We have a customer who finds stray cattle on big ranches by their radio ear tags. They fly their own aircraft, crash them and pay for the mending. They want a small electric flying wing of 1.5 m span, flown by live video from the nose with an autopilot aboard. We'd build about 3,000 a year. It carries their tag reader: 0.4 kg, 60 x 70 x 35 mm, with its own battery. The reader needs no window, but its radio has to get through whatever is round it. With the reader in, take-off mass is 2 kg at most, and I want 25 minutes from one pack. They already own the packs: four cells, 14.8 V, 4 Ah, 140 x 45 x 32 mm, 420 g, XT60 plug.

It gets thrown by hand and lands on its belly in grass, dry days only but often with dew about. It should cruise at around 40 km/h, still steer properly at 65, and survive a 4 g pull-up. It travels on the back seat of a pickup, so nothing longer than 1.1 m once it's apart. They want to change a wing, a motor or a servo at the tailgate with hand tools.

Keep it under 400 euros to build, ready to fly, without the reader. Remember what we are: a small foam and plastics moulder with a gluing bench. Our foam tools don't fill below 3 mm, and nobody here lays up composites.

## Design

Positions are in mm: x from the centre plane, y toward the tail (the nose is at 10), z up from the belly.

**What the flying asks**

1. **Wing area.** At 2 kg and 40 km/h (11.1 m/s), 0.42 m² needs a lift coefficient of 19.6 / (0.5 × 1.225 × 11.1² × 0.42) = 0.62, against about 1.0 where a tailless wing of this size stalls; trials have to confirm that room. At 1.5 m span that gives a chord of 374 mm at the root and 205 mm at the tip seam.

2. **Pull-up.** 4 g on 2 kg is 78 N, or 39 N a side. Acting 0.30 m outside the root, it bends each wing joint with 11.8 N m.

3. **Energy.** The pack holds 14.8 × 4 = 59 Wh. Using 85% of it in 25 minutes allows a mean of 120 W.

**A body that can be thrown and dropped on grass**

4. **Solid EPO bead foam.** A built-up wing of ribs and film is as light, but takes hours of labour and tears on stubble. Foam comes out of the tool finished, can be glued after a crash and lets radio through. The foam pieces take 10.6 l, or 0.42 kg at 40 g/l. This choice does most for the cost.

5. **Propeller at the tail.** In the nose it would meet the ground first and block the camera. At the tail, the 229 mm disc on an axis 89 mm above the belly still reaches 25 mm below it, so a fixed propeller could strike at any landing. The blades therefore fold back once the speed controller brakes the motor. The thrower's hand passes close to this disc, so the autopilot must be set to hold the motor still until it has felt the throw, and then for a delay that trials have still to set. A switch in the pod's back, between the hatches and about 400 mm ahead of the disc, breaks the throttle signal whenever anyone handles the aircraft other than to throw it. The controller stops the motor when it loses that signal.

6. **Motor.** At 12,500 rpm a 9 x 5 inch propeller takes about 345 W (power coefficient 0.05), or 0.26 N m. The 980 rpm/V outrunner gives 0.29 N m at 30 A and 0.39 N m at 40 A; the controller is rated at 60 A. Static thrust is about 15 N (thrust coefficient 0.1), three quarters of the weight. The motor stands in the open air behind a glass-filled nylon cup, on four screws reached from outside.

**Wings that come off without loose wires**

7. **Two panels on a sliding tube.** A one-piece wing of 1.5 m breaks the 1.1 m limit. A bought 10 x 8 mm carbon tube, 660 mm long, crosses the pod and enters both wings. Its section modulus is 58 mm³, so 11.8 N m gives 203 MPa, which is modest for carbon tube, as that usually bears 600 MPa or more. A tube to the tips would add mass where the bending is small; a 6 x 1 mm glass strip in the upper skin helps there.

8. **Getting the load into foam.** The couple over the 258 mm sleeve is about 45 N; I size for 70 N. A plywood rib at the sleeve's end spreads that over about 1,550 mm² of glued face, 0.045 MPa.

9. **Twist and pull.** A tongue and socket beside the tube carry one M3 lock screw. A snap clip 169 mm ahead of the tube stops the wing from pitching about it. Tongue, socket and clip are ASA, which stands sunlight.

10. **Wiring.** A nine-pin connector in the longer of each wing root's two keys mates as the wing slides on. Each half floats by 0.4 mm, so the foam need not line up the pins.

**Steering with two surfaces**

11. **Elevons over the whole panel, and a fixed fin.** Two servos do pitch and roll; a rudder would add a third.

12. **Hinge.** A pinched web of foam would be the cheapest, but our tools don't fill below 3 mm. A 0.1 mm polyester strip is glued over a V-groove, with cloth tape inside it so that neither peels.

13. **Torque.** At 65 km/h and 20° of throw, the air asks 200 Pa × 0.64 m × 0.047² m² × 0.2 (hinge-moment coefficient) = 0.06 N m. The strip adds about 0.03 N m. Arm and horn are both 18 mm, so the servo needs 0.09 N m against 0.1 rated and 0.3 at stall. At stall the steel pushrod carries 17 N; it buckles at about 69 N.

14. **Elevon twist.** The servo drives one point, so a 5 x 4 mm carbon tube lies in the underside. I estimate that the tip still reaches 84% of the horn's angle at 65 km/h.

**Balance in a short aircraft**

15. **Pack forward, reader aft.** I put the neutral point near y = 407. With the pack centred at y = 180, the empty aircraft balances at y = 380. The reader at y = 455 moves that to (1.6 × 380 + 0.4 × 455) / 2.0 = 395. That leaves 12 mm, 4% of the mean chord. Moving the pack 10 mm shifts the loaded balance by 2.1 mm.

16. **Reader shelf.** It stands on 18 mm standoffs over the speed controller, under the rear hatch. Putting the two side by side would need a wider pod.

**Power, radios and air**

17. **Supply.** The pack plugs into a power board, which feeds the controller and makes 5 V for the autopilot and 6 V for the servos. Each of these branches, and the video's, has its own fuse. The controller's is 40 A, since full throttle takes about 27 A (0.26 / 0.29 × 30). On the controller's own regulator the servos would die with that fuse; on the board's, a blown motor fuse leaves the steering alive.

18. **Radios apart.** The receiver sits in the left wing and the 2 W video transmitter in the right, about 880 mm apart. The transmitter's aluminium cover sheds its heat outside. Leads are pressed into a slit in the wing's underside.

19. **Cooling.** Air enters at the belly and at side scoops, and leaves through the motor cup.

**Making it**

- Foam pieces: aluminium bead moulds, which 3,000 a year pay for. The pod parts on its centre plane. Every wing pocket opens downward or upward, so the mould needs no slides. Trailing edges are 3 mm thick.
- Fittings: small injection moulds. ASA for joints and latches, PA6 for the horn, PA6-GF30 for the motor cup.
- Tray, deck, shelf and ribs: 3 mm plywood, laser-cut, with no tool to pay for.
- Latch bolts turned from brass; pushrods cut from wire with rolled threads; sleeves sawn from ABS tube; hinge strips and polyester covers die-cut; the transmitter's aluminium cover laser-cut.
- Bought: motor, propeller, controller, servos, autopilot, radios, camera, throttle switch, motor fuse, servo regulator, connectors and carbon tubes.

**Assembly and service**

1. Lay a connector in each pod half, and deck, tray, camera, GPS and motor cup in one of them, and glue on the other over four pegs.
2. Glue in the fin and the throttle switch, screw on the motor and fit the power board.
3. Glue the wing fittings into the pod in a jig with a dummy spar, then screw in the reader's shelf and plug in the controller.
4. Glue the glass strip into the top of each wing, fit the rest from below, glue on the winglet, hinge the elevon and link the pushrod with the servo centred.
5. Slide in the spar, push on the wings and fit the lock screws.
6. Strap in the pack and glue in each latch together with its catch, which lines them up. The propeller goes on last.

A wing comes off by one screw and a pull. The motor comes off by four screws and three plugs. To reach the plugs, the shelf comes out and the controller, freed of its strap, is drawn to the rear hatch. The strap stays behind, glued under the deck, where no hand could thread it again. Stuck down, the controller would need fresh tape or a hot-melt gun to go back. A servo lies behind a cover, and both are held by dabs of hot melt and tape.

**Check against the brief**

- Span 1.5 m: met; the winglets' tips lie about 750 mm from the centre plane.
- Longest piece 1.1 m: met; a wing with its winglet measures 0.93 m.
- Flying by live video: to be tested. The camera looks 42° down through the chin, so the horizon shows only with a lens that sees more than about 84° in height. The camera has to be ordered with one.
- Autopilot aboard: met; it is taped to the deck at y = 320.
- Reader of 0.4 kg, 60 x 70 x 35 mm: met; there is room for 62 x 72 x 39 mm. The controller's plug has to be pulled to pass it in.
- Reader's radio: to be tested. Foam is clear to it, but the carbon spar lies just ahead.
- Take-off mass 2 kg: missed on paper by about 10 g, and to be tested by weighing. Foam 0.42, pack 0.42, other bought units 0.45, fittings, wire and glue 0.32 and reader 0.40 make 2.01 kg. What is over, and what a screwed servo cover will add, must be saved elsewhere; where isn't worked out.
- 25 minutes: to be tested; it holds if the mean stays at 120 W.
- Customer's pack: met; the tray is 146 x 62 mm for its 140 x 45, and the plug is an XT60.
- Cruise at 40 km/h: to be tested.
- Steering at 65 km/h: to be tested, because of the elevon's twist and the servo's thin margin on rated torque. If either falls short, a stiffer tube or a stronger servo must go in.
- 4 g: to be tested. The spar holds by the sum above, but the foam outside it needs a load test.
- Hand launch and belly landing: to be tested. The folded blades clear the belly line by about 60 mm.
- Dew: to be tested; servos, motor and throttle switch have no seals.
- Tailgate repairs: met for the wing and the motor. Missed for the servo, which needs fresh tape or a hot-melt gun besides hand tools. A stiffer cover, screwed to inserts glued into the wing, must clamp the servo through a spacer. Still to be worked out are the inserts' places, since the cover laps the foam ahead of the servo by only 9 mm, and a spacer that clears the radio's lead, which runs between servo and cover.
- 400 euros: not costed, which must be done before release. Moulded foam, plywood plates and stock hobby drives serve it.
- Foam of at least 3 mm: met. The elevon keeps 3.1 mm over its tube (8.2 − 5.1). Under the horn only 1.6 mm would be left, so a rib on the horn's foot reaches down to the tube, with no foam between. The GPS's floor is at z = 62, which leaves 4.5 mm over the camera's seat (62 − 57.5); 2 mm lower, it would leave 2.5 mm.
- No laying-up of composites: met; the carbon tubes and glass strips are bought.
- 3,000 a year: to be tested. The moulds suit it, but the hours on the gluing bench aren't worked out.

Two weak spots stay open. The 4% balance margin with the reader aboard rests on my estimate of the neutral point, which glide trials have to find. If it lies further forward, the tray must move ahead, since the pack is already within 1 mm of its front. And pulling the pack's plug is the only full cut-off, as the pod's switch breaks just the throttle signal; a loop plug in the motor's line, reached from outside, has to be worked out.

The model that follows has neither the servo's clamping cover nor the saving in mass yet, and both hold up its release. The wing's mould must have the inserts' seats from the start.

design.py (build123d, millimetres) builds the pieces and their assembly, and ends with product, the parts list, where each made piece names the folder of its shop programs. Its other words: bodies: what moves as one, the first standing still; joins: how the copies of a body hold; joints: a tree, each at 0 in the pose drawn; after: joints that move first; holds_by: the pair that keeps a setting, or hand, or load; lifts_off: kept on by its weight, or free to be pulled out; stops: copies that meet at the end of a range; loops: pins that close a linkage; springs: their two ends; cables: drawn only; order: each copy with the way it comes from, and how far; show: about six seconds of the product at work; flexes: a piece that bends as the hinge; slings: cloth or cord fast to two bodies; in_place: wound, tied or threaded where it sits; yearly: how many are made in a year; spec: the ratings, loads, sizes and flows of such a product; drives: what moves each axis; tools: tool points with their payload; balances: it walks, flies, swims or balances. Part 1 of 3:

FILE: design.py
"""X runs along the span (+x is the left wing), y toward the tail, z up from the belly.
The foam pieces have the aircraft's origin; the fittings have their own."""

import math
from functools import cache
from itertools import accumulate

from build123d import *


FOAM_DRAFT = 1.5
DRAFT = 0.6
GLUE = 0.1  # bond line round a fitting
SEAM = 0.2  # gap beside a foam piece that is let in

# Pod. Rows: y, half width, belly, back, fullness above and below (2 is an ellipse)
POD_ROWS = [
    (0, 62, 0, 121, 2.0, 2.0),
    (100, 61, 0, 121, 2.3, 2.9),
    (250, 58, 0, 121, 2.6, 3.2),
    (400, 55, 0, 121, 2.6, 3.2),
    (470, 52, 11, 120, 2.6, 2.9),
    (550, 45, 35, 119, 2.3, 2.4),
    (600, 36.5, 51, 118, 2.1, 2.1),
    (645, 27.5, 61.5, 116.5, 2.0, 2.0),
]
POD_STATIONS = [10.3, 11.5, 14, 18, 24, 32, 42, 54, 68, 85, 105, 129, 157, 189, 224, 260, 300, 340, 380, 420, 455, 490, 520, 550, 575, 600, 623, 645]
NOSE_Y, NOSE_Z = 10, 52
NOSE_SIDE, NOSE_BELLY, NOSE_BACK = 100, 130, 232  # lengths of the nose's three ellipses
POD_WALL = 9
ROOM_FROM, ROOM_TO = 54, 628
DECK_Z = 34
DECK_RIBS = [(118, 128), (244, 266), (366, 376), (470, 482)]
LEAD_LUGS, LUG_X, LUG_Z, LUG_SLIT = ((130, 140), (198, 208)), 44, 60, 2.2  # pinch the leads from the nose
KEEPERS, KEEPER_IN = (DECK_RIBS[0], DECK_RIBS[2]), 4  # ribs whose ends rise into notches of the tray and the deck
PEGS, PEG = [(22, 54), (255, 18), (291, 113), (577, 118)], (8, 6.5, 6)  # set the halves to each other: y and z; root, tip, length
BRIDGE_UNDER = 105
BELLY_SLOTS = [(72, 92, 8), (522, 546, 3)]  # from, to, half width: air inlet, drain
SCOOP_Y, SCOOP_Z = 612, 85

# Hatches: tongue end, latch end, ledge height at each, ledge's inner edge, roof of the tongue's notch
HATCHES = {"front": (88, 253, 77, 93, 43, 93), "rear": (453, 330, 100, 101, 36, 112)}
HATCH_GAP, HATCH_CORNER = 0.6, 8
HATCH_TONGUE = (22, 12, 7)
NOTCH_LONG, NOTCH_DEEP = 26, 4

# Fin. Rows: z, leading edge, trailing edge, thickness
FIN_ROWS = [(127, 480, 594, 21), (167, 516, 608, 17), (203, 548, 621, 13), (212, 561, 624, 11.5), (218, 585, 627, 9), (224, 618, 630, 4)]
FAIRING_ROWS = [(106, 455, 618, 58), (117, 459, 605, 42), (122, 470, 598, 29), (127, 478, 595, 23)]
FIN_TONGUE = (500, 560, 9, 13)  # from, to, thickness, depth

# Wing. Rows: x, leading edge y and z, bulge of the upper and of the lower skin
ROOT_X, CUFF_X, TIP_X = 70, 460, 683
WING_ROWS = [(ROOT_X, 180, 60, 21, 16), (CUFF_X, 392, 68, 16, 11.5), (TIP_X, 548, 76, 11, 7.5)]
CHORD_STEPS = (0, 0.02, 0.07, 0.16, 0.31, 0.5, 0.7, 0.87, 1)
BULGE = (0, 0.31, 0.58, 0.83, 1, 0.9, 0.59, 0.24, 0)
CUFF_STEP, CUFF_RAMP = [(-11, -4), (-11, -2.5), (-10, -0.5), (-7, 1.2), (-2, 0.8)], 3  # how the cuff moves the first points of the section
HINGE_Y, TRAIL_Y, TRAIL_Z = (501, 706), (554, 753), (61.5, 75.5)  # at the root and at the tip
TRAIL_THICK, TAIL_FALL, TAIL_WEDGE, FLAT_AHEAD = 3, 0.09, 0.15, 22
HINGE_GAP, HINGE_BEVEL = 2.4, 3.2
ELEVON_GAP = 2
STRIP_WIDE, STRIP_THICK = 14, 0.1
TAPE_LEG, TAPE_THICK = 8, 0.15  # cloth tape lines the groove under the film, so that neither can peel
ELEVON_TUBE, ELEVON_TUBE_FROM = (5, 4, 610), 18  # keeps the elevon from twisting: outside, bore, length; its start along the hinge
STIFFENER_FROM, STIFFENER_TO, STIFFENER = (128, 296), (622, 572), (1, 6)
DIMPLE_AT, DIMPLE_D = (439, 527), 9
BLISTER_ROWS = [(-53, 1.5, 1.5), (-46, 4.5, 5), (-36, 7, 8.5), (-26, 8.3, 10.8), (-17, 8.5, 11.5)]  # from the servo shaft: y, half width, height
ARM_SLOT = (6, 28)
LEAD_WAY = [(108, 305), (130, 305), (130, 428), (219, 428), (347, 471), (372, 505), (420, 521)]  # a slit in the underside, which pinches the leads that are pressed into it
LEAD_GROOVE, LEAD_BEND, LEAD_WELL = (1, 6.4), 18, 114  # width for each lead, and depth; radius; the well behind the root plug ends
LEAD_RISER, RISER_WIDE = 30, 3.6  # a deep length at each bay, in which the leads lie free
BAY_COVER, COVER_CORNER, COVER_THICK, VENT = (80, 56), 5, 0.5, (28, 4)
HEAT_PLATE_THICK = 1  # closes the video transmitter's bay and gives its 2 W to the outside air

# Winglet. Rows: x and z of the chord line, its slope across the span, leading edge, trailing edge, thickness
WINGLET_ROWS = [(TIP_X, 76, 0, 548, 753, 22), (697, 77, 10, 554, 757, 20), (708, 81, 34, 561, 760, 18), (716, 90, 58, 576, 765, 15), (721, 102, 67, 598, 770, 13),
                (742, 152, 67, 691, 792, 9), (746, 162, 67, 716, 796, 7.5), (748.5, 169, 67, 756, 799, 4)]
TIP_KEY = (585, 645, 73, 81, 10)  # y from, to, z from, to, length

# Wing joint
ROOT_Z = 62
CLIP_Y, PLUG_Y, PLATE_Y, SPAR_Y, TONGUE_Y = 236, 305, 385, 405, 370
KEY_LONG = 11
ROOT_KEYS = [(PLUG_Y, ROOT_Z, 48, 21), (455, 61, 25, 10)]  # y, z, length, height
SPAR_D, SPAR_BORE, SPAR_LONG = 10, 8, 660
SLEEVE_D, SLEEVE_BORE, SLEEVE_LONG = 12, 10.2, 258
SPAR_RIB = (48, 20)  # a plywood ring at the sleeve's end hands the spar's 70 N at 4 g to the foam, at 0.04 MPa
ROOT_COVER, CRADLE_Z = [(68, 211), (102, 224), (102, 426), (68, 426)], 58  # foam that closes the fittings' seats and the spar's channel from below
PLATE, BOSS, BOSS_D = (78, 17), 14, 15.6
TONGUE_LONG, TONGUE_BASE, TONGUE_TIP = 26, (35, 4), (18, 3.4)
TIP_TAPER, LEAD_IN = 3, 1.2  # tongue and prongs thin out over this length; the flare of the mouths that they enter
LOCK_X = 15
CLIP = (42, 20)
PRONG_LONG, PRONG_IN, PRONG_OUT, PRONG_HIGH, BARB, CLIP_CUP = 14, 1.5, 3.1, 6, 0.6, 10.5
WALL, PLAY = 2, 0.2
SLEEVE_END, SPAR_PLAY = ROOT_X + WALL + SLEEVE_LONG, 0.5
DE9_FLANGE, DE9_HOLES, DE9_BODY, DE9_MATED = (30.8, 12.5), 25, (19, 10.5), 6.3  # DE-9 of IEC 60807-3
DE9_FLOAT, DE9_LEAD_IN = 0.4, 0.8  # each half floats on its bushings, and the shells find each other
BRACKET, BRACKET_POST = (54, 17), (5.2, 12)  # a plate behind the foam, with two posts for the connector's screws
PLUG_X, SOCKET_X = ROOT_X - KEY_LONG + 1, ROOT_X - KEY_LONG - DE9_MATED - 1  # the backs of the two flanges

# Elevon drive
LINK_AT, SERVO_AHEAD, SERVO_DOWN = 233, 116, 12  # along the hinge, ahead of it, below its plane
ARM_R, HORN_R, HORN_EYE = 18, 18, 3.2
SERVO_CASE, SERVO_BACK, SERVO_LUGS = (29, 28.5, 13), 7, 5.5
LEAD_JOINT, SERVO_SOCKET = (-64, 0, 1), (4, 10.6, 18)  # where the servo plugs into the wing's lead
WIRE, PIN_D = 1.8, 1.6
CLEVIS_FORK, CLEVIS_BARREL, ROD_IN, ROD_THREAD = 9, 9, 6, 12  # the clevis sets the neutral: 1 mm of rod is 3 degrees
HORN_BASE, HORN_THICK = (8, 24, 12, 1.5), 1.8  # from and to behind the hinge, width, thickness
HORN_GUSSET = (9, 17)  # stiffens the blade against a knock from the side: width and length
HORN_POSTS, POST_D = (10.2, 20.4), 4.8  # behind the hinge: they pass through the elevon, astride its tube
HORN_HEEL = 6  # width of the rib under the foot, which bears on the tube: the foam between would be too thin to fill
HORN_PLATE = (6.5, 34.5, 36)  # screwed to the posts under the elevon: from and to behind the hinge, width
SMALL_PILOT, LARGE_PILOT = 1.75, 2.35  # holes for tapping screws of 2.2 and 2.9

# Latch
LATCH, LATCH_TOP, BOLT_DOWN = (20, 25), 121.4, 6
BOLT_D, BOLT_LONG, BOLT_NOSE_D, BOLT_NOSE, BOLT_TRAVEL, KNOB_AT = 4, 11, 2.5, 2.9, 4, 6.5
BOLT_POINT, KNOB_UP = (0.9, 0.5), 0.8  # the cone on the nose: across and along
LATCH_BORE, BARREL_D = 23, 7.6
SPRING_D, SPRING_WIRE, SPRING_COILS, SPRING_FREE = 3.6, 0.4, 11, 16  # 3 N with the bolt out, 5.5 N with it drawn back
CATCH, CATCH_RAMP = (16, 12, 5), (6, 4.2, 2.4)  # width, height, depth; the ramp pushes the bolt back as the hatch is pressed shut

# Motor and propeller
THRUST_Z, TAIL_Y = 89, 650
MOUNT_D, MOUNT_LONG, MOUNT_FACE, MOUNT_TAB = 48, 26, 2.5, (12, 3.5)
MOUNT_BOSS, MOUNT_VENT = (6.4, 10), (9, 14)  # diameter and length; diameter and radius
CROSS_R, CROSS_ARM, CROSS_THICK = 20.5, 9, 2.5  # the motor stands behind the mount on its cross, in the open air
MOTOR_D, MOTOR_LONG, MOTOR_HOLES, SHAFT_D, SHAFT_OUT = 35, 37, (19, 25), 5, 14
PHASE_R, PHASE_WAY = 18.5, 14  # the leads run forward from the motor's base, through a window of the mount
PROP_Y, PROP_R, PROP_PITCH, PIVOT_R = 707, 114.5, 127, 19  # 9 x 5 inch
BLADE_ROWS = [(32, 12, 4.5), (44, 19, 3.4), (62, 23, 2.6), (82, 21, 2), (100, 15, 1.5), (110, 9.5, 1.1), (PROP_R, 4, 0.8)]  # radius, chord, thickness

# Equipment
PLY = 3
BATTERY, BATTERY_Y = (45, 140, 32), 180
TRAY, TRAY_Y = (62, 146), 182
GRIP = (25, 110, 2)
STRAPS_Y, STRAP_WIDE, STRAP_THICK = (150, 214), 16, 1.2
DECK_FROM, DECK_WAIST, DECK_TO, DECK_HALF, DECK_TAIL = 256, 440, 496, 35, 24
SHELF, SHELF_Y, SHELF_POST, SHELF_STANDOFF = (70, 72), 455, (29, 432), 18  # carries the payload over the speed controller, under the rear hatch
SHELF_LUG, SHELF_IN = (21, 31, 16), 6  # its rear end slides into a lug on each wall: x of the ledge and of the lip, length; how far it goes in
SHELF_STRAPS_Y, SHELF_GRIP = (451, 473), (25, 60, 2)
BOARD, BOARD_Y, BOARD_HOLES, BOARD_THICK, STANDOFF = (60, 52), 369, (52, 44), 1.6, 10
XT60_AT, ESC_PLUG_AT, XT60_PINS, XT60, XT60_BODY = (9, -17), (9, 17), 7.2, (15.6, 8.1, 15.5), 8  # Amass XT60; male for the battery, female for the speed controller
BOARD_PORTS = {"autopilot": (-13, 21), "video": (-14, -21), "throttle": (-25, -4), "controller": (-25, 8), "switch": (21.5, -15.5)}
FUSE_AT, FUSE_HOLDER, FUSE = (23, -1), (7, 21, 8), (5, 19, 19)  # in the speed controller's line
REGULATOR_AT, REGULATOR = (-11, 0), (16, 20, 6)  # feeds the servos
SWITCH_Y, SWITCH_Z, SWITCH_RIM, SWITCH_BODY = 310, 118, (10, 15, 2), (8.6, 13.2, 15)  # in the bridge between the hatches; it breaks the throttle's pulse
PILOT, PILOT_Y, PAD = (50, 38, 15), 320, 3
ESC, ESC_Y, ESC_WIRE_Z, BULLET_PITCH = (32, 68, 14), 462, 5, 7
ESC_STRAP_Y = 452  # ahead of the deck's last rib
GPS, GPS_Y, GPS_Z = (25, 25, 9), 44, 62
CAMERA_AT, CAMERA_TILT, CAMERA = (0, 41, 33), 42, 19
RADIO, RADIO_ROOF, AERIAL = (36, 24, 9), 77, 85


# ---------------------------------------------------------------- helpers

def between(a, b, t):
    return a + (b - a) * t


def along_span(pair, x):
    return between(*pair, (x - ROOT_X) / (TIP_X - ROOT_X))


def tail_top(x, y):
    """Height of the flat upper skin behind the wing's curve."""
    return along_span(TRAIL_Z, x) + TAIL_FALL * (along_span(TRAIL_Y, x) - y)


def tail_bottom(x, y):
    return tail_top(x, y) - TRAIL_THICK - TAIL_WEDGE * (along_span(TRAIL_Y, x) - y)


def hinge_point(x, behind=0.0):
    y = along_span(HINGE_Y, x) + behind
    return Vector(x, y, tail_top(x, y))


def smooth(rows, at):
    """The row whose first size is at, on a curve that passes through the given rows and never overshoots them."""
    rates = [[(v - u) / (b[0] - a[0]) for u, v in zip(a, b)] for a, b in zip(rows, rows[1:])]
    slopes = [rates[0], *([2 * p * q / (p + q) if p * q > 0 else 0 for p, q in zip(a, b)] for a, b in zip(rates, rates[1:])), rates[-1]]
    k = max(i for i in range(len(rows) - 1) if rows[i][0] <= at)
    h = rows[k + 1][0] - rows[k][0]
    t = (at - rows[k][0]) / h
    return [(1 + 2 * t) * (1 - t) ** 2 * a + t * (1 - t) ** 2 * h * p + t * t * (3 - 2 * t) * b + t * t * (t - 1) * h * q
            for a, b, p, q in zip(rows[k], rows[k + 1], slopes[k], slopes[k + 1])]


def even(rows, count, sizes):
    """More rows, at even steps in the sizes with these indices: a loft through uneven sections bulges."""
    run = [0, *accumulate(math.hypot(*(b[k] - a[k] for k in sizes)) for a, b in zip(rows, rows[1:]))]
    return [smooth([(s, *row) for s, row in zip(run, rows)], run[-1] * k / (count - 1))[1:] for k in range(count)]


def rectangle(u0, u1, v0, v1):
    return [(u0, v0), (u1, v0), (u1, v1), (u0, v1)]


def centred(u, v, wide, high, grow=0.0):
    return rectangle(u - wide / 2 - grow, u + wide / 2 + grow, v - high / 2 - grow, v + high / 2 + grow)


def prism(outline, plane, start, end, radius=0.0, draft=0.0):
    """An outline on a plane, drawn from start to end along its normal; draft widens it toward end."""
    with BuildPart() as block:
        with BuildSketch(plane.offset(start)) as sketch:
            Polygon(*outline, align=None)
            if radius:
                fillet(sketch.vertices(), radius)
        face, way = sketch.sketch.face(), plane.z_dir * (end - start)
        extrude(face if face.normal_at().dot(way) > 0 else -face, amount=way.length, taper=-draft)
    return block.part


def round_bar(start, way, length, d, d_end=None):
    plane = Plane(start, z_dir=way)
    return Solid.make_cone(d / 2, d_end / 2, length, plane) if d_end else Solid.make_cylinder(d / 2, length, plane)


def closed(curve, *corners):
    """A section: a curve, closed through corners."""
    points = [curve @ 1, *corners, curve @ 0]
    return Wire([curve, *(Edge.make_line(a, b) for a, b in zip(points, points[1:]))])


def nose_curve(upper, lower):
    """One spline from the upper tail round the leading edge to the lower tail."""
    roots = [math.sqrt(s) for s in CHORD_STEPS]
    return Edge.make_spline(upper[::-1] + lower[1:], parameters=[1 - r for r in roots[::-1]] + [1 + r for r in roots[1:]])


def streamline(lead, trail, across, thick, tail=TRAIL_THICK):
    """A symmetric section from lead to trail; across is the way of its thickness."""
    sides = [[lead + (trail - lead) * s + across * side * (b * (thick - tail / 3) + s * tail) / 2 for s, b in zip(CHORD_STEPS, BULGE)] for side in (1, -1)]
    return closed(nose_curve(*sides))


def both_sides(plane, symmetric):
    """A left place and its twin on the right, for a piece that is symmetric along its own x, y or z."""
    flip = lambda v: Vector(-v.X, v.Y, v.Z)
    x, z = flip(plane.x_dir) * (-1 if symmetric == "x" else 1), flip(plane.z_dir) * (-1 if symmetric == "z" else 1)
    return [plane.location, Plane(flip(plane.origin), x, z).location]


def mirrored(left):
    with BuildPart() as right:
        add(left)
        mirror(about=Plane.YZ, mode=Mode.REPLACE)
    return right.part


# ---------------------------------------------------------------- places

HINGE_WAY = (hinge_point(TIP_X) - hinge_point(ROOT_X)).normalized()
HINGE = Plane(hinge_point(ROOT_X), HINGE_WAY, HINGE_WAY.cross(hinge_point(ROOT_X, 10) - hinge_point(ROOT_X)))
HINGE_LONG = (hinge_point(TIP_X) - hinge_point(ROOT_X)).length
LEVEL = HINGE_WAY.cross(Vector(0, 0, 1).cross(HINGE_WAY))
SHAFT = HINGE.from_local_coords((LINK_AT, -SERVO_AHEAD, -SERVO_DOWN))
SERVO = Plane(SHAFT, HINGE_WAY, LEVEL)
HORN = HINGE.shift_origin(HINGE.from_local_coords((LINK_AT, 0, 0)))
UNDER_ELEVON = Plane(Face(Wire.make_polygon([(x, y, tail_bottom(x, y)) for x, y in ((0, 0), (1, 0), (0, 1))])))
HORN_FOOT = Plane(HORN.origin, HINGE_WAY, HINGE_WAY.cross(UNDER_ELEVON.z_dir.cross(HINGE_WAY)))  # on the hinge line, parallel to the elevon's underside
HORN_DEEP = UNDER_ELEVON.to_local_coords(HORN.origin).Z
HORN_UNDER = HORN_FOOT.offset(-HORN_DEEP - GLUE / 2)
TRAIL_WAY = Vector(TIP_X - ROOT_X, TRAIL_Y[1] - TRAIL_Y[0], TRAIL_Z[1] - TRAIL_Z[0]).normalized()
TUBE = Plane(HORN_FOOT.from_local_coords((0, sum(HORN_POSTS) / 2, ELEVON_TUBE[0] / 2 - HORN_DEEP)) + TRAIL_WAY * (ELEVON_TUBE_FROM - LINK_AT), TRAIL_WAY, TRAIL_WAY.cross(Vector(0, 0, 1).cross(TRAIL_WAY)))
ROD_RISE = math.atan2(HORN_R + SERVO_DOWN, SERVO_AHEAD) - math.asin(ARM_R / math.hypot(HORN_R + SERVO_DOWN, SERVO_AHEAD))
ROD_UP = HINGE.z_dir * math.cos(ROD_RISE) - HINGE.y_dir * math.sin(ROD_RISE)  # the arm stands square to the pushrod
ARM = Plane(SHAFT, HINGE_WAY, ROD_UP)
ROD = Plane(SHAFT + ROD_UP * ARM_R, HINGE_WAY, ROD_UP)
CLEVIS = Plane(HORN.from_local_coords((0, 0, HORN_R)), HINGE_WAY, ROD_UP)
ROD_FROM = CLEVIS_FORK + CLEVIS_BARREL - ROD_IN
ROD_LONG = round((CLEVIS.origin - ROD.origin).length - 2 * ROD_FROM)
RADIO_BAY = Plane((*DIMPLE_AT, RADIO_ROOF), (HINGE_WAY.X, HINGE_WAY.Y, 0), (0, 0, 1))
SERVO_JOINT = Plane(SERVO.from_local_coords(LEAD_JOINT), LEVEL, HINGE_WAY)
RADIO_PORT = Plane((-RADIO[0] / 2, 0, RADIO[2] / 2), (0, 1, 0), (-1, 0, 0))
CAMERA_PORT = -Plane.XY.offset(-CAMERA)
CAMERA_VIEW = Plane(CAMERA_AT, (1, 0, 0), (0, -math.cos(math.radians(CAMERA_TILT)), -math.sin(math.radians(CAMERA_TILT))))
DECK_TOP = DECK_Z + PLY
BOARD_Z = DECK_TOP + STANDOFF
BATTERY_Z = DECK_TOP + GRIP[2]
SHELF_Z = DECK_TOP + SHELF_STANDOFF
MOUNT = Plane((0, TAIL_Y - MOUNT_FACE, THRUST_Z), (1, 0, 0), (0, 1, 0))
MOTOR_FACE = Plane((0, TAIL_Y + CROSS_THICK, THRUST_Z), (1, 0, 0), (0, -1, 0))
PROP = Plane((0, PROP_Y, THRUST_Z), (1, 0, 0), (0, 1, 0))


def root_place(y, x=ROOT_X):
    return Plane((x, y, ROOT_Z), (1, 0, 0), (0, 0, 1))


def latch_place(hatch):
    """On the bolt's axis, at the hatch's latch end; +y is the way the bolt shoots."""
    tongue_end, latch_end = HATCHES[hatch][:2]
    way = math.copysign(1, latch_end - tongue_end)
    return Plane((0, latch_end - way * HATCH_GAP, LATCH_TOP - BOLT_DOWN), (way, 0, 0), (0, 0, 1))


# ---------------------------------------------------------------- wing

def wing_points(row, cuff=False):
    """Points of the upper and the lower skin, from the leading edge back."""
    x, lead_y, lead_z, rise, belly = row
    low_y = along_span(HINGE_Y, x) - HINGE_GAP / 2 - HINGE_BEVEL
    lead, ends = Vector(x, lead_y, lead_z), (hinge_point(x, -FLAT_AHEAD), Vector(x, low_y, tail_bottom(x, low_y)))
    skins = [[lead + (end - lead) * s + Vector(0, 0, b * high) for s, b in zip(CHORD_STEPS, BULGE)] for end, high in zip(ends, (rise, -belly))]
    for k, (forward, up) in enumerate(CUFF_STEP if cuff else []):
        skins[0][k] += Vector(0, forward, up)
        skins[1][k] += Vector(0, forward, CUFF_STEP[0][1] * (1 - k / 4))
    return skins


def wing_stations():
    root, cuff, tip = WING_ROWS
    before = [between(a, b, 1 - CUFF_RAMP / (CUFF_X - ROOT_X)) for a, b in zip(root, cuff)]
    return [wing_points(root), wing_points(before), wing_points(cuff, cuff=True), wing_points(tip)]


def full_section(row, x=None, forward=0.0, swell=0.0):
    """The whole section to the trailing edge, for the pod's wing seat."""
    at, trail = row[0], along_span(TRAIL_Y, row[0])
    upper, lower = wing_points((at, row[1] - forward, row[2], row[3] + swell, row[4] + swell))
    wire = closed(nose_curve(upper, lower), Vector(at, trail, tail_bottom(at, trail)), Vector(at, trail, tail_top(at, trail)))
    return wire if x is None else wire.moved(Location((x - at, 0, 0)))


@cache
def wing_skin():
    return Solid.make_loft([closed(nose_curve(up, low), hinge_point(up[0].X, -HINGE_GAP / 2)) for up, low in wing_stations()], ruled=True)


@cache
def below_skin(lift):
    """All that lies under the lower skin, raised by lift."""
    sections = []
    for _, lower in wing_stations():
        points = lower[1:]
        curve = Edge.make_spline([p + Vector(0, 0, lift) for p in points], parameters=[math.sqrt(s) for s in CHORD_STEPS[1:]])
        sections.append(closed(curve, *(Vector(p.X, p.Y, 25) for p in (points[-1], points[0]))))
    return Solid.make_loft(sections, ruled=True)


@cache
def on_skin(x, y, side):
    """The point and the normal of the upper (0) or lower (1) skin."""
    return sorted(wing_skin().find_intersection_points(Axis((x, y, 0), (0, 0, 1))), key=lambda hit: -hit[0].Z)[-side]


@cache
def stiffener_place():
    """On the strip's upper edge at its inner end, x along it."""
    start, end = (on_skin(*at, 0)[0] - Vector(0, 0, 1) for at in (STIFFENER_FROM, STIFFENER_TO))
    way = (end - start).normalized()
    return Plane(start, way, way.cross(Vector(0, 0, 1).cross(way))), round((end - start).length)


@cache
def lead_way():
    with BuildLine() as way:
        FilletPolyline(*LEAD_WAY, radius=LEAD_BEND)
    return way.wire()


def lead_groove():
    """Two leads wide as far as the servo's bay, and one from there on."""
    wide, deep = LEAD_GROOVE
    with BuildPart() as groove:
        with BuildSketch(Plane.XY.offset(30)):
            make_face(lead_way().offset_2d(wide).edges())
            split(bisect_by=Plane.YZ.offset(SHAFT.X), keep=Keep.BOTTOM)
            make_face(lead_way().offset_2d(wide / 2).edges())
        extrude(amount=60)
        add(below_skin(deep), mode=Mode.INTERSECT)
    return groove.part


def root_pockets():
    """Seats of the root fittings and the spar's rib, open to the underside: x from, to, middle y, width, height of the fitting."""
    inner, plate = ROOT_X - 1, PLUG_X + BRACKET_POST[1]
    return [
        (inner, ROOT_X + 2.4, CLIP_Y, CLIP[0], CLIP[1]),
        (inner, ROOT_X + 18, CLIP_Y, 30, 2.4),
        (ROOT_X - KEY_LONG - 1, plate, PLUG_Y, *(size + 2 * DE9_FLOAT for size in DE9_FLANGE)),
        (plate, plate + WALL, PLUG_Y, *BRACKET),
        (plate, LEAD_WELL, PLUG_Y, *DE9_BODY),
        (inner, ROOT_X + WALL, PLATE_Y, *PLATE),
        (inner, ROOT_X + TONGUE_LONG + 3, TONGUE_Y, TONGUE_BASE[0] + 2 * (WALL + PLAY), TONGUE_BASE[1] + 2 * (WALL + PLAY)),
        (inner, ROOT_X + WALL + BOSS, SPAR_Y, BOSS_D, BOSS_D),
        (SLEEVE_END - PLY, SLEEVE_END, SPAR_Y, *SPAR_RIB),
    ]


@cache
def bay_places():
    """Floors of the two covers' rebates in the lower skin, z outward."""
    places = []
    for middle in (SERVO.from_local_coords((-30, -3, 0)), RADIO_BAY.origin):
        point, normal = on_skin(middle.X, middle.Y, 1)
        places.append(Plane(point - normal * 1.2, HINGE_WAY - normal * HINGE_WAY.dot(normal), normal))
    return places


def cover_rebate(place):
    """Flared, so that it draws although the skin slopes."""
    with BuildPart() as rebate:
        for up, play in ((0, 0.4), (8, 1.8)):
            with BuildSketch(place.offset(up)):
                RectangleRounded(*(size + 2 * play for size in BAY_COVER), COVER_CORNER)
        loft()
    return rebate.part


@cache
def wing_pockets():
    """All that is sunk into the underside of the solid wing."""
    long, wide, thick = SERVO_CASE
    roof, sleeve, joint, riser = thick / 2, SLEEVE_D / 2 + GLUE / 2, LEAD_JOINT[0] - 2, RISER_WIDE / 2
    with BuildPart() as bed:
        with BuildSketch(Plane.YZ.offset(ROOT_X + 10)):
            with Locations((SPAR_Y, ROOT_Z - 12)):
                SlotCenterToCenter(24, 2 * sleeve, rotation=90)
        extrude(amount=SLEEVE_END + SPAR_PLAY - ROOT_X - 10)
    return [
        prism(ROOT_COVER, Plane.XY, ROOT_Z - PLATE[1] / 2, 30),
        bed.part,
        lead_groove(),
        *(prism(rectangle(a, b + GLUE, y - w / 2 - GLUE, y + w / 2 + GLUE), Plane.XY, ROOT_Z + h / 2, 30) for a, b, y, w, h in root_pockets()),
        prism(rectangle(-long - 4 - GLUE, 6, SERVO_BACK - wide - GLUE, SERVO_BACK + GLUE), SERVO, roof, -35, 0, FOAM_DRAFT),
        prism(rectangle(-13.2, -10.8, SERVO_BACK - wide - SERVO_LUGS - 0.3, SERVO_BACK + SERVO_LUGS + 0.3), SERVO, roof, -35, 0, FOAM_DRAFT),
        prism(rectangle(joint, -long, -6, 6), SERVO, LEAD_JOINT[2] + SERVO_SOCKET[0] / 2, -35, 0, FOAM_DRAFT),
        prism(rectangle(joint - LEAD_RISER, joint + 1, -riser, riser), SERVO, 3.5, -35, 0, FOAM_DRAFT),
        prism(centred(-2, 0, RADIO[0] + 4, RADIO[1], 2), RADIO_BAY, 0, -45, 2, FOAM_DRAFT),
        prism(rectangle(-RADIO[0] / 2 - 6 - LEAD_RISER, RADIO[0] / 2 + AERIAL + 3, -riser, riser), RADIO_BAY, -2, -45, 0, FOAM_DRAFT),
        *(cover_rebate(place) for place in bay_places()),
    ]


@cache
def wing_top_cuts():
    """All that is sunk into the upper skin: the stiffener's slot, the servo arm's slot and the mark over the radio bay."""
    place, long = stiffener_place()
    mark = on_skin(*DIMPLE_AT, 0)[0]
    return [
        prism(rectangle(-0.5, long + 0.5, -STIFFENER[0] / 2 - GLUE, STIFFENER[0] / 2 + GLUE), place, -STIFFENER[1], 12),
        prism(centred(0, 0, *ARM_SLOT), SERVO, 2, 28, 2, FOAM_DRAFT),
        round_bar(mark - Vector(0, 0, 2), (0, 0, 1), 8, DIMPLE_D - 1, DIMPLE_D + 3),
    ]


@cache
def wing_body():
    """The wing with all that stands out of it: blister, root keys and tip key."""
    y0, y1, z0, z1, long = TIP_KEY
    with BuildPart() as blister:
        for y, half, high in BLISTER_ROWS:
            with BuildSketch(Plane(SERVO.from_local_coords((0, y, 9.5)), SERVO.z_dir, SERVO.y_dir)):
                Ellipse(high, half, rotation=180)
        loft()
    with BuildPart() as wing:
        add(wing_skin())
        add(blister.part)
        for y, z, wide, high in ROOT_KEYS:
            add(prism(centred(y, z, wide, high), Plane.YZ, ROOT_X - KEY_LONG, ROOT_X, 1.5, FOAM_DRAFT))
        add(prism(rectangle(y0, y1, z0, z1), Plane.YZ, TIP_X + long, TIP_X, 1.5, FOAM_DRAFT))
    return wing.part


@cache
def make_left_wing():
    with BuildPart() as wing:
        add(wing_body())
        add(wing_pockets(), mode=Mode.SUBTRACT)
        add(wing_top_cuts(), mode=Mode.SUBTRACT)
    return wing.part


def make_right_wing():
    return mirrored(make_left_wing())


@cache
def make_left_spar_cover():
    """Fills the wing's underside below the root fittings, and cradles the spar's sleeve."""
    top, half, end = ROOT_Z - PLATE[1] / 2, SLEEVE_D / 2 - GLUE, SLEEVE_END - PLY - SEAM
    flange, anchor = root_pockets()[:2]
    with BuildPart() as cover:
        with BuildSketch(Plane.XY.offset(30)):
            Polygon(*ROOT_COVER, align=None)
            offset(amount=-GLUE, kind=Kind.INTERSECTION)
        extrude(amount=top - 30)
        add(prism(rectangle(ROOT_X + WALL + BOSS + SEAM, end, SPAR_Y - half, SPAR_Y + half), Plane.XY, 30, CRADLE_Z))
        add(prism(rectangle(flange[1] + SEAM, anchor[1] - SEAM, CLIP_Y - anchor[3] / 2 + SEAM, CLIP_Y + anchor[3] / 2 - SEAM), Plane.XY, 30, ROOT_Z - anchor[4] / 2 - GLUE))
        add(wing_skin(), mode=Mode.INTERSECT)
        add(round_bar((ROOT_X, SPAR_Y, ROOT_Z), (1, 0, 0), SLEEVE_LONG, SLEEVE_D + GLUE), mode=Mode.SUBTRACT)
        add(prism(centred(CLIP_Y, ROOT_Z, *CLIP, GLUE), Plane.YZ, flange[0], flange[1] + SEAM), mode=Mode.SUBTRACT)
        add(round_bar((ROOT_X + LOCK_X, TONGUE_Y, 30), (0, 0, 1), 30, 10), mode=Mode.SUBTRACT)
        add(lead_groove(), mode=Mode.SUBTRACT)
    return cover.part


def make_right_spar_cover():
    return mirrored(make_left_spar_cover())


def transmitter_place():
    """On the inner face of the radio bay's cover, z upward; given for the left side."""
    bay = bay_places()[1]
    return Plane(bay.origin, bay.x_dir, -bay.z_dir)


def cover_vents():
    return [(0, k * 9) for k in (-1, 0, 1)]


def make_bay_cover():
    with BuildPart() as cover:
        with BuildSketch():
            RectangleRounded(*BAY_COVER, COVER_CORNER)
            with Locations(*cover_vents()):
                SlotOverall(*VENT, mode=Mode.SUBTRACT)
        extrude(amount=COVER_THICK)
    return cover.part


def heat_plate_outline():
    with BuildSketch() as plate:
        RectangleRounded(*BAY_COVER, COVER_CORNER)
    return plate.sketch


def make_heat_plate():
    with BuildPart() as plate:
        extrude(heat_plate_outline(), amount=HEAT_PLATE_THICK)
    return plate.part


def horn_seat():
    start, end, wide, thick = HORN_BASE
    with BuildPart() as seat:
        with BuildSketch(HORN.offset(-thick)) as outline:
            Polygon(*rectangle(-wide / 2 - GLUE, wide / 2 + GLUE, start - GLUE, end + GLUE), align=None)
            fillet(outline.vertices().group_by(Axis.Y)[-1], wide / 2 - 0.5)
        extrude(amount=6)
        with BuildSketch(HORN_FOOT.offset(-1)):
            SlotCenterPoint((0, sum(HORN_POSTS) / 2), (0, HORN_POSTS[1]), POST_D + 2 * GLUE)
            with Locations((0, sum(HORN_POSTS) / 2)):
                Rectangle(wide + 4 * GLUE, HORN_HEEL + 2 * GLUE)
        extrude(amount=-HORN_DEEP)
    return seat.part


@cache
def make_left_elevon():
    sections = []
    for x in (ROOT_X + ELEVON_GAP, TIP_X - ELEVON_GAP):
        low, trail = along_span(HINGE_Y, x) + HINGE_GAP / 2 + HINGE_BEVEL, along_span(TRAIL_Y, x)
        corners = [hinge_point(x, HINGE_GAP / 2), (x, trail, tail_top(x, trail)), (x, trail, tail_bottom(x, trail)), (x, low, tail_bottom(x, low))]
        sections.append(Face(Wire.make_polygon(corners)))
    with BuildPart() as elevon:
        loft(sections, ruled=True)
        with BuildSketch(Plane(TUBE.origin - TUBE.x_dir, TUBE.y_dir, TUBE.x_dir)):
            SlotCenterPoint((0, -4), (0, 0), ELEVON_TUBE[0] + GLUE)
        extrude(amount=ELEVON_TUBE[2] + 2, mode=Mode.SUBTRACT)
        add(horn_seat(), mode=Mode.SUBTRACT)
    return elevon.part


def make_right_elevon():
    return mirrored(make_left_elevon())


STRIP_LONG = round(HINGE_LONG) - 12


def make_hinge_strip():
    with BuildPart() as strip:
        with BuildSketch():
            RectangleRounded(STRIP_LONG, STRIP_WIDE, 1)
        extrude(amount=STRIP_THICK)
    return strip.part


def make_hinge_tape():
    """As it lies in the groove: up the wing's bevel, across under the film, and down the elevon's."""
    x, sides = (ROOT_X + TIP_X) / 2, []
    for way in (-1, 1):
        low = along_span(HINGE_Y, x) + way * (HINGE_GAP / 2 + HINGE_BEVEL)
        top, foot = (HINGE.to_local_coords(p) for p in (hinge_point(x, way * HINGE_GAP / 2), Vector(x, low, tail_bottom(x, low))))
        start, down = Vector(top.Y - way * GLUE, 0), Vector(foot.Y - top.Y, foot.Z).normalized()
        outer = [start, start + down * TAPE_LEG]
        sides.append([*outer, *(p - Vector(way * TAPE_THICK, 0) for p in (outer[1], start + down * TAPE_THICK))])
    with BuildPart() as tape:
        with BuildSketch(Plane.YZ):
            Polygon(*sides[0], *sides[1][::-1], align=None)
        extrude(amount=STRIP_LONG / 2, both=True)
    return tape.part


def winglet_rows():
    return even(WINGLET_ROWS, 34, (0, 1, 3))


def winglet_section(x, z, slope, lead, trail, thick):
    """The wing's tip section, scaled and leaned; its trailing edge keeps its thickness."""
    _, tip_z, _, tip_lead, tip_trail, tip_thick = WINGLET_ROWS[0]
    across, k = Vector(-math.sin(math.radians(slope)), 0, math.cos(math.radians(slope))), thick / tip_thick

    def put(y, height, side):
        s = (y - tip_lead) / (tip_trail - tip_lead)
        return Vector(x, between(lead, trail, s), z) + across * ((height - tip_z) * k + side * s * (1 - k) * TRAIL_THICK / 2)

    upper, lower = ([put(p.Y, p.Z, side) for p in points] for points, side in zip(wing_points(WING_ROWS[-1]), (1, -1)))
    return closed(nose_curve(upper, lower), put(tip_trail, tail_bottom(TIP_X, tip_trail), -1), put(tip_trail, tail_top(TIP_X, tip_trail), 1))


@cache
def winglet_skin():
    return Solid.make_loft([winglet_section(*row) for row in winglet_rows()])


def tip_mortise():
    y0, y1, z0, z1, long = TIP_KEY
    return prism(rectangle(y0 - GLUE, y1 + GLUE, z0 - GLUE, z1 + GLUE), Plane.YZ, TIP_X + long + SEAM, TIP_X - 30, 1.5, FOAM_DRAFT)


@cache
def make_left_winglet():
    with BuildPart() as winglet:
        add(winglet_skin())
        add(tip_mortise(), mode=Mode.SUBTRACT)
    return winglet.part


def make_right_winglet():
    return mirrored(make_left_winglet())


# ---------------------------------------------------------------- pod

def pod_size(y):
    """Half width, belly, back and fullness at y: a smooth curve through the rows, rounded off by the nose."""
    _, half, belly, back, above, below = smooth(POD_ROWS, y)
    nose = lambda long: math.sqrt(1 - max(1 - (y - NOSE_Y) / long, 0) ** 2)
    return half * nose(NOSE_SIDE), between(NOSE_Z, belly, nose(NOSE_BELLY)), between(NOSE_Z, back, nose(NOSE_BACK)), above, below


def pod_section(y, wall):
    half, belly, back, above, below = pod_size(y)
    wide, high, points = half - wall, (back - belly) / 2 - wall, []
    for k in range(24):
        c, s = -math.cos(math.radians(15 * k)), math.sin(math.radians(15 * k))
        n = above if s > 0 else below
        r = (abs(c) ** n + abs(s) ** n) ** (-1 / n)
        points.append(Vector(wide * r * c, y, (back + belly) / 2 + high * r * s))
    return Wire([Edge.make_spline(points, periodic=True, parameters=list(range(25)))])


@cache
def pod_skin(wall=0):
    """The pod's outside, or the room inside a wall."""
    stations = [ROOM_FROM, *(y for y in POD_STATIONS if ROOM_FROM < y < ROOM_TO - 10), ROOM_TO] if wall else POD_STATIONS
    return Solid.make_loft([pod_section(y, wall) for y in stations])


def fin_loft(rows, count, tail):
    return Solid.make_loft([streamline(Vector(0, lead, z), Vector(0, trail, z), Vector(1, 0, 0), thick, tail) for z, lead, trail, thick in even(rows, count, (0, 1))])


def hatch_opening(hatch, gap=0.0):
    """The left half of the opening, cut across the pod above the ledge; with a gap, both halves, shortened by it at both ends."""
    y0, y1, z0, z1 = HATCHES[hatch][:4]
    way = math.copysign(gap, y1 - y0)
    return prism([(y0 + way, z0), (y1 - way, z1), (y1 - way, 150), (y0 + way, 150)], Plane.YZ, -80 * bool(gap) - 2, 80, HATCH_CORNER)


def ledge_middle(hatch):
    y0, y1, z0, z1 = HATCHES[hatch][:4]
    return (y0 + y1) / 2, (z0 + z1) / 2


@cache
def pod_body():
    """The left half, solid, with the wing seat and the fin's fairing."""
    root = WING_ROWS[0]
    with BuildPart() as seat:
        loft([Face(full_section(root)), Face(full_section(root, 30, forward=26, swell=2.5))], ruled=True)
        add(prism([(ROOT_X + 1, HINGE_Y[0] - 9), (ROOT_X + 1, TRAIL_Y[0] + 9), (ROOT_X - 7, TRAIL_Y[0] + 9)], Plane.XY, 40, 80), mode=Mode.SUBTRACT)
    with BuildPart() as pod:
        add(pod_skin())
        add(fin_loft(FAIRING_ROWS, 7, 4))
        add(seat.part)
        split(bisect_by=Plane.YZ)
    return pod.part


@cache
def pod_room():
    """The cabin, with its ribs and their keepers, the lugs for the leads and the shelf, and the pads under the bridge and the connector."""
    ledge, lip, long = SHELF_LUG
    lug = SHELF_Y + SHELF[1] / 2 - SHELF_IN
    with BuildPart() as room:
        add(pod_skin(POD_WALL))
        add(prism(centred(PLUG_Y, ROOT_Z, *BRACKET, 4), Plane.YZ, SOCKET_X - BRACKET_POST[1] - WALL, 70, 2), mode=Mode.SUBTRACT)
        add(prism(rectangle(lug, lug + long, SHELF_Z - 9, SHELF_Z), Plane.YZ, ledge, 70), mode=Mode.SUBTRACT)
        add(prism(rectangle(lug, lug + long, SHELF_Z, SHELF_Z + PLY + 7), Plane.YZ, lip, 70), mode=Mode.SUBTRACT)
        for (start, end), half in zip(KEEPERS, (TRAY[0] / 2, DECK_HALF)):
            add(prism(rectangle(start + 2, end - 2, DECK_Z - 2, DECK_TOP + 2), Plane.YZ, half - KEEPER_IN, 70), mode=Mode.SUBTRACT)
        for start, end in LEAD_LUGS:
            add(prism(rectangle(start, end, LUG_Z - 7, LUG_Z + 7), Plane.YZ, LUG_X, 70), mode=Mode.SUBTRACT)
        for start, end in DECK_RIBS:
            add(prism(rectangle(start, end, -5, DECK_Z), Plane.YZ, -70, 70, 2), mode=Mode.SUBTRACT)
        add(prism(rectangle(HATCHES["front"][1], HATCHES["rear"][1], BRIDGE_UNDER, 130), Plane.YZ, -70, 70), mode=Mode.SUBTRACT)
        for y0, y1, *_, roof in HATCHES.values():
            # Cheeks beside the hatch's tongue, as deep as it; they run out to the wall, so that the core draws
            add(prism(rectangle(y0, y0 - math.copysign(HATCH_TONGUE[1] + 1.5, y1 - y0), roof - HATCH_TONGUE[2], 130), Plane.YZ, -70, 70), mode=Mode.SUBTRACT)
        split(bisect_by=Plane.YZ.offset(-2))
    return room.part


def from_seam(outline, depth, radius=0.0):
    """A pocket that opens to the centre plane."""
    return prism(outline, Plane.YZ, depth, -2, radius)


@cache
def pod_pockets():
    """All that is sunk into the half from the centre plane."""
    pockets = [pod_room()]
    for hatch, (y0, y1, z0, z1, edge, roof) in HATCHES.items():
        way, (y, z) = math.copysign(1, y1 - y0), ledge_middle(hatch)
        wide, long, thick = HATCH_TONGUE
        near, far = y0 + way * HATCH_CORNER, y1 - way * HATCH_CORNER
        pockets += [
            from_seam([(near, z0 - 18), (far, z1 - 18), (far, z1 + 4), (near, z0 + 4)], edge),
            from_seam(centred(y, z - 4, NOTCH_LONG, 24), edge + NOTCH_DEEP),
            from_seam(rectangle(y0 - way * (long + 1.5), y0 + way * 2, roof - 14, roof), wide / 2 + SEAM),
            from_seam(rectangle(y1 - way * 2, y1 + way * (CATCH[2] + GLUE), LATCH_TOP - CATCH[1], 130), CATCH[0] / 2 + GLUE),
        ]
    y0, y1, thick, deep = FIN_TONGUE
    pockets += [from_seam(rectangle(y0 - GLUE, y1 + GLUE, FIN_ROWS[0][0] - deep - SEAM, 135), thick / 2 + GLUE)]
    pockets += [from_seam(centred((a + b) / 2, LUG_Z, b - a + 2, LUG_SLIT), LUG_X + 8) for a, b in LEAD_LUGS]
    pockets += [from_seam(rectangle(SHELF_Y, SHELF_Y + SHELF[1] / 2 + SEAM, SHELF_Z, SHELF_Z + PLY + SEAM), SHELF[0] / 2 + 0.5)]
    pockets += [from_seam(centred(PLUG_Y, ROOT_Z, *BRACKET, GLUE), SOCKET_X - BRACKET_POST[1])]
    pockets += [from_seam(rectangle(a, b, pod_size(a)[1] - 12, pod_size(b)[1] + 18), half, 2) for a, b, half in BELLY_SLOTS]
    pockets += [from_seam(centred(GPS_Y, GPS_Z + GPS[2] / 2, *GPS[1:]), GPS[0] / 2 + GLUE)]
    # The throttle switch's seat, through the bridge
    pockets += [from_seam(rectangle(SWITCH_Y - size[1] / 2 - GLUE, SWITCH_Y + size[1] / 2 + GLUE, under, 130), size[0] / 2 + GLUE)
                for size, under in ((SWITCH_RIM, SWITCH_Z), (SWITCH_BODY, BRIDGE_UNDER - 2))]
    # The motor mount's seat, with a pocket for its tab
    start, flare = TAIL_Y - MOUNT_LONG, 2 * math.tan(math.radians(1))
    cone = round_bar((0, start, THRUST_Z), (0, 1, 0), MOUNT_LONG, MOUNT_D + MOUNT_LONG * flare + GLUE, MOUNT_D + GLUE)
    pockets += [cone.split(Plane.YZ.offset(-2)), from_seam(centred(start + 1.25, THRUST_Z, 2.5, MOUNT_TAB[0], GLUE), MOUNT_D / 2 + MOUNT_TAB[1] + SEAM)]
    # The camera's seat and its view through the chin
    side = Plane(CAMERA_AT, CAMERA_VIEW.z_dir, (1, 0, 0))
    view = round_bar(CAMERA_VIEW.origin, CAMERA_VIEW.z_dir, 26, 15, 26)
    return pockets + [prism(rectangle(-CAMERA - 10, 0, -CAMERA / 2, CAMERA / 2), side, CAMERA / 2, -2), view.split(Plane.YZ.offset(-2))]


@cache
def pod_side_cuts():
    """All that is sunk into the half from outside: hatch openings, seats for the wing's fittings and the motor's air scoop."""
    sunk = lambda y, z, size, deep, radius=0.0: prism(centred(y, z, *size, GLUE), Plane.YZ, ROOT_X - deep, ROOT_X + 3, radius)
    with BuildPart() as scoop:
        for x, ahead, long, high in ((14, -1, 7, 6), (31, 1, 9, 7.5), (54, 24, 36, 13)):
            with BuildSketch(Plane.YZ.offset(x)):
                with Locations((SCOOP_Y - ahead, SCOOP_Z)):
                    Ellipse(long, high)
        loft(ruled=True)
    return [
        *(hatch_opening(hatch) for hatch in HATCHES),
        scoop.part,
        *(sunk(y, z, (wide + 0.8, high + 0.8), KEY_LONG + SEAM, 1.5) for y, z, wide, high in ROOT_KEYS),
        *(prism(centred(y, z, wide, high, 0.4), Plane.YZ, ROOT_X - 2 * LEAD_IN, ROOT_X + 1, 1.5, 30) for y, z, wide, high in ROOT_KEYS),
        sunk(PLUG_Y, ROOT_Z, [size + 2 * DE9_FLOAT for size in DE9_FLANGE], ROOT_X - SOCKET_X + BRACKET_POST[1] + 1),
        sunk(CLIP_Y, ROOT_Z, CLIP, WALL, 3),
        sunk(CLIP_Y, ROOT_Z, (15, 12), PRONG_LONG + 1.5),
        sunk(PLATE_Y, ROOT_Z, PLATE, 3, 3),
        sunk(TONGUE_Y, ROOT_Z, (30, 2.4), 14 + GLUE),
        round_bar((ROOT_X - BOSS - GLUE, SPAR_Y, ROOT_Z), (1, 0, 0), BOSS, BOSS_D + GLUE),
        round_bar((38, SPAR_Y, ROOT_Z), (1, 0, 0), 30, SLEEVE_D + GLUE),
    ]


@cache
def pod_half():
    with BuildPart() as half:
        add(pod_body())
        add(pod_pockets(), mode=Mode.SUBTRACT)
        add(pod_side_cuts(), mode=Mode.SUBTRACT)
    return half.part


def pegs(way, play=0.0):
    """Cones on the centre plane, which point along way in x."""
    root, tip, long = PEG
    return [round_bar((0, y, z), (way, 0, 0), long + 5 * play, root + play, tip + play) for y, z in PEGS]


def make_left_pod_half():
    with BuildPart() as half:
        add(pod_half())
        add(pegs(-1))
    return half.part


def make_right_pod_half():
    with BuildPart() as half:
        add(mirrored(pod_half()))
        add(pegs(-1, GLUE), mode=Mode.SUBTRACT)
    return half.part


@cache
def make_fin():
    y0, y1, thick, deep = FIN_TONGUE
    foot = FIN_ROWS[0][0]
    with BuildPart() as fin:
        add(fin_loft(FIN_ROWS, 24, TRAIL_THICK))
        add(prism(rectangle(y0, y1, foot - deep, foot), Plane.YZ, -thick / 2, thick / 2))
    return fin.part


def latch_seat(hatch):
    place = latch_place(hatch)
    return [
        prism(rectangle(-LATCH[0] / 2 - GLUE, LATCH[0] / 2 + GLUE, -LATCH[1] - GLUE, 2), place, BOLT_DOWN - WALL, 20),
        prism(rectangle(-BARREL_D / 2 - SEAM, BARREL_D / 2 + SEAM, -LATCH[1] - GLUE, 2), place, -BARREL_D / 2, 20),
    ]


def hatch_tongue(hatch):
    """Its root runs up through the hatch's shell, and the skin trims it."""
    y0, y1, *_, roof = HATCHES[hatch]
    way, (wide, long, thick) = math.copysign(1, y1 - y0), HATCH_TONGUE
    top = roof - GLUE
    side = [(-long, top - thick), (18, top - thick), (24, top + 3), (24, 130), (HATCH_GAP, 130), (HATCH_GAP, top), (-long, top)]
    return prism([(y0 + way * y, z) for y, z in side], Plane.YZ, -wide / 2, wide / 2)


def hatch_blocks(name):
    """Two blocks that drop into the ledges' notches, rooted like the tongue"""
    edge, (y, z) = HATCHES[name][4], ledge_middle(name)
    side_view = [(y - 6, z - 5), (y + 6, z - 5), (y + 10, z + 6), (y + 10, 130), (y - 10, 130), (y - 10, z + 6)]
    return [prism(side_view, Plane.YZ, side * (edge - 5), side * (edge + NOTCH_DEEP - 0.4)) for side in (1, -1)]


def hatch_hollow(name):
    """The cabin under the hatch, less a pad for the latch."""
    y0, y1 = HATCHES[name][:2]
    way = math.copysign(1, y1 - y0)
    with BuildPart() as hollow:
        add(pod_skin(POD_WALL))
        add(prism(rectangle(y1 + way * 2, y1 - way * (LATCH[1] + 6), BRIDGE_UNDER + 3, 130), Plane.YZ, -16, 16), mode=Mode.SUBTRACT)
    return hollow.part


def hatch(name):
    with BuildPart() as cover:
        add(hatch_opening(name, HATCH_GAP))
        add(hatch_hollow(name), mode=Mode.SUBTRACT)
        add([hatch_tongue(name), *hatch_blocks(name)])
        add(pod_skin(), mode=Mode.INTERSECT)
        add(latch_seat(name), mode=Mode.SUBTRACT)
    return cover.part


@cache
def make_front_hatch():
    return hatch("front")


@cache
def make_rear_hatch():
    return hatch("rear")


# ---------------------------------------------------------------- moulded fittings

def tapered_blade(plane, long, base, tip, point=None):
    """A flat blade along the plane's normal, from one rectangle to a smaller one; over its last length it may thin to a point of that thickness."""
    rows = [(0, base), (long, tip)]
    if point:
        rows[1:] = [(long - TIP_TAPER, [between(b, t, 1 - TIP_TAPER / long) for b, t in zip(base, tip)]), (long, (tip[0], point))]
    with BuildPart() as blade:
        for at, size in rows:
            with BuildSketch(plane.offset(at)):
                Rectangle(*size)
        loft(ruled=True)
    return blade.part


def tongue_plane(x=0.0):
    return Plane((x, TONGUE_Y - PLATE_Y, 0), (0, 1, 0), (1, 0, 0))


def drafted(d, long):
    """The diameter that d grows to over a length of draft."""
    return d + 2 * long * math.tan(math.radians(DRAFT))

def make_wing_tongue():
    """The pod's half of the wing joint. Origin: the middle of its face on the wing seat; x points to the wing."""
    spar = SPAR_Y - PLATE_Y
    with BuildPart() as tongue:
        with BuildSketch(Plane.YZ):
            RectangleRounded(*PLATE, 3)
        extrude(amount=-3)
        add(tapered_blade(tongue_plane(), TONGUE_LONG, TONGUE_BASE, TONGUE_TIP, 1.4))
        add(tapered_blade(tongue_plane(-14), 11, (29, 2.1), (30, 2.4)))  # anchor in the foam
        add(round_bar((-BOSS, spar, 0), (1, 0, 0), BOSS - 3, BOSS_D - 0.3, BOSS_D))
        add(round_bar((-3, spar, 0), (-1, 0, 0), BOSS - 3, SLEEVE_D + 0.05, drafted(SLEEVE_D + 0.05, BOSS - 3)), mode=Mode.SUBTRACT)  # takes the pod's sleeve
        add(round_bar((-BOSS + 0.5, spar, 0), (-1, 0, 0), 0.5, SLEEVE_D + 0.2, SLEEVE_D + 1.2), mode=Mode.SUBTRACT)
        add(round_bar((-3, spar, 0), (1, 0, 0), 3, SLEEVE_BORE, drafted(SLEEVE_BORE, 3)), mode=Mode.SUBTRACT)
        add(round_bar((-0.6, spar, 0), (1, 0, 0), 0.6, SLEEVE_BORE, SLEEVE_BORE + 1.4), mode=Mode.SUBTRACT)
        with Locations((LOCK_X, TONGUE_Y - PLATE_Y, 0)):
            Cylinder(2, 6, mode=Mode.SUBTRACT)  # for the insert
    return tongue.part


def socket_hollow():
    grown = lambda size, by: (size[0] + 2 * by, size[1] + 2 * by)
    with BuildPart() as hollow:
        add(tapered_blade(tongue_plane(), TONGUE_LONG + 1, grown(TONGUE_BASE, PLAY), (TONGUE_TIP[0] - 0.2, TONGUE_TIP[1] + 2 * PLAY)))
        add(tapered_blade(tongue_plane(), 2 * LEAD_IN, grown(TONGUE_BASE, PLAY + LEAD_IN), (TONGUE_BASE[0] - 2, TONGUE_BASE[1])))
    return hollow.part


def make_wing_socket():
    """The wing's half: a sheath for the tongue and a collar for the spar's sleeve."""
    spar, more = SPAR_Y - PLATE_Y, 2 * (WALL + PLAY)
    with BuildPart() as socket:
        with BuildSketch(Plane.YZ):
            RectangleRounded(*PLATE, 3)
        extrude(amount=WALL)
        add(tapered_blade(tongue_plane(WALL), TONGUE_LONG + 1, (TONGUE_BASE[0] + more - 1.2, TONGUE_BASE[1] + more), (TONGUE_TIP[0] + more - 2, TONGUE_TIP[1] + more)))
        add(round_bar((WALL, spar, 0), (1, 0, 0), BOSS, BOSS_D, BOSS_D - 0.3))
        add(socket_hollow(), mode=Mode.SUBTRACT)
        add(round_bar((WALL, spar, 0), (1, 0, 0), BOSS, SLEEVE_D + 0.05, drafted(SLEEVE_D + 0.05, BOSS)), mode=Mode.SUBTRACT)
        add(round_bar((0, spar, 0), (1, 0, 0), WALL, SLEEVE_BORE + 1, SLEEVE_BORE), mode=Mode.SUBTRACT)
        with Locations((LOCK_X, TONGUE_Y - PLATE_Y, 0)):
            Cylinder(1.7, 12, mode=Mode.SUBTRACT)
    return socket.part


def make_wing_clip():
    """Two barbed prongs that snap into the pod ahead of the spar."""
    barb = CLIP_CUP + 0.1
    with BuildPart() as clip:
        with BuildSketch():
            Polygon(*rectangle(0, 2.4, -CLIP[0] / 2, CLIP[0] / 2), align=None)
        extrude(amount=CLIP[1] / 2, both=True, taper=DRAFT)
        with BuildSketch():
            Polygon(*rectangle(1, 18, -15, 15), align=None)  # anchor in the foam
        extrude(amount=1.2, both=True)
        with BuildSketch():
            Polygon((1, PRONG_IN), (1, PRONG_OUT), (-barb, PRONG_OUT), (-barb - BARB, PRONG_OUT + BARB), (-PRONG_LONG, PRONG_OUT - 0.6), (-PRONG_LONG, PRONG_IN), align=None)
            mirror(about=Plane.XZ)
        extrude(amount=PRONG_HIGH / 2, both=True)
        with BuildSketch(Plane.XZ):
            Polygon((-PRONG_LONG, PRONG_HIGH / 4), (TIP_TAPER - PRONG_LONG, PRONG_HIGH / 2), (-PRONG_LONG, PRONG_HIGH / 2), align=None)
            mirror(about=Plane.XZ)
        extrude(amount=CLIP[0] / 2, both=True, mode=Mode.SUBTRACT)
    return clip.part


def clip_hollow():
    """A funnel that leads the prongs up or down into their slot."""
    slot = PRONG_HIGH + 3 * PLAY
    return tapered_blade(Plane.YZ.offset(1.8 - CLIP_CUP), CLIP_CUP - 1.8, (11, slot), (11.4, slot + 2 * LEAD_IN))


def make_clip_plate():
    with BuildPart() as plate:
        with BuildSketch(Plane.YZ):
            RectangleRounded(*CLIP, 3)
        extrude(amount=-WALL)
        add(tapered_blade(Plane.YZ.offset(-CLIP_CUP), CLIP_CUP - WALL, (14.6, 11.6), (15, 12)))
        add(clip_hollow(), mode=Mode.SUBTRACT)
        with BuildSketch(Plane.YZ):
            Rectangle(2 * PRONG_OUT + PLAY, PRONG_HIGH + 3 * PLAY)
        extrude(amount=-CLIP_CUP, mode=Mode.SUBTRACT)
    return plate.part


def bracket_pilots():
    return [round_bar((0, side * DE9_HOLES / 2, 0), (1, 0, 0), 7, SMALL_PILOT) for side in (1, -1)]


def make_connector_bracket():
    """Origin: on the back of the DE-9's flange. The foam traps the plate against the pull of unplugging."""
    d, long = BRACKET_POST
    with BuildPart() as bracket:
        with BuildSketch(Plane.YZ.offset(long)):
            RectangleRounded(*BRACKET, 2)
            RectangleRounded(DE9_BODY[0], DE9_BODY[1] + 2 * PLAY, 2, mode=Mode.SUBTRACT)
        extrude(amount=WALL)
        for side in (1, -1):
            add(round_bar((0, side * DE9_HOLES / 2, 0), (1, 0, 0), long, d, drafted(d, long)))
        add(bracket_pilots() + bracket_cores(), mode=Mode.SUBTRACT)
    return bracket.part


def bracket_cores():
    """Hollow the posts from the plate's side."""
    return [round_bar((BRACKET_POST[1] + WALL, side * DE9_HOLES / 2, 0), (-1, 0, 0), 5.5, 2.4, 2.2) for side in (1, -1)]


def latch_bore():
    return round_bar((0, -LATCH_BORE, 0), (0, 1, 0), LATCH_BORE, BOLT_D + PLAY, drafted(BOLT_D + PLAY, LATCH_BORE * 0.85))


def latch_slot():
    """The knob's slot, whose ends stop the bolt."""
    with BuildPart() as slot:
        with BuildSketch():
            with Locations((0, -KNOB_AT - BOLT_TRAVEL / 2)):
                SlotOverall(BOLT_TRAVEL + 2.1, 2.3, rotation=90)
        extrude(amount=BOLT_DOWN, taper=-DRAFT)
    return slot.part


def make_latch_body():
    """Origin: on the bolt's axis at the hatch's end face."""
    half = BARREL_D / 2
    with BuildPart() as latch:
        with BuildSketch(Plane.XY.offset(BOLT_DOWN)):
            with Locations((0, -LATCH[1] / 2)):
                RectangleRounded(*LATCH, 1)
        extrude(amount=-WALL)
        with BuildSketch(Plane.XZ):
            Circle(half)
            Polygon((-half, 0), (half, 0), (half + 0.1, BOLT_DOWN - WALL), (-half - 0.1, BOLT_DOWN - WALL), align=None)
        extrude(amount=LATCH[1])
        add(latch_bore(), mode=Mode.SUBTRACT)
        add(latch_slot(), mode=Mode.SUBTRACT)
    return latch.part
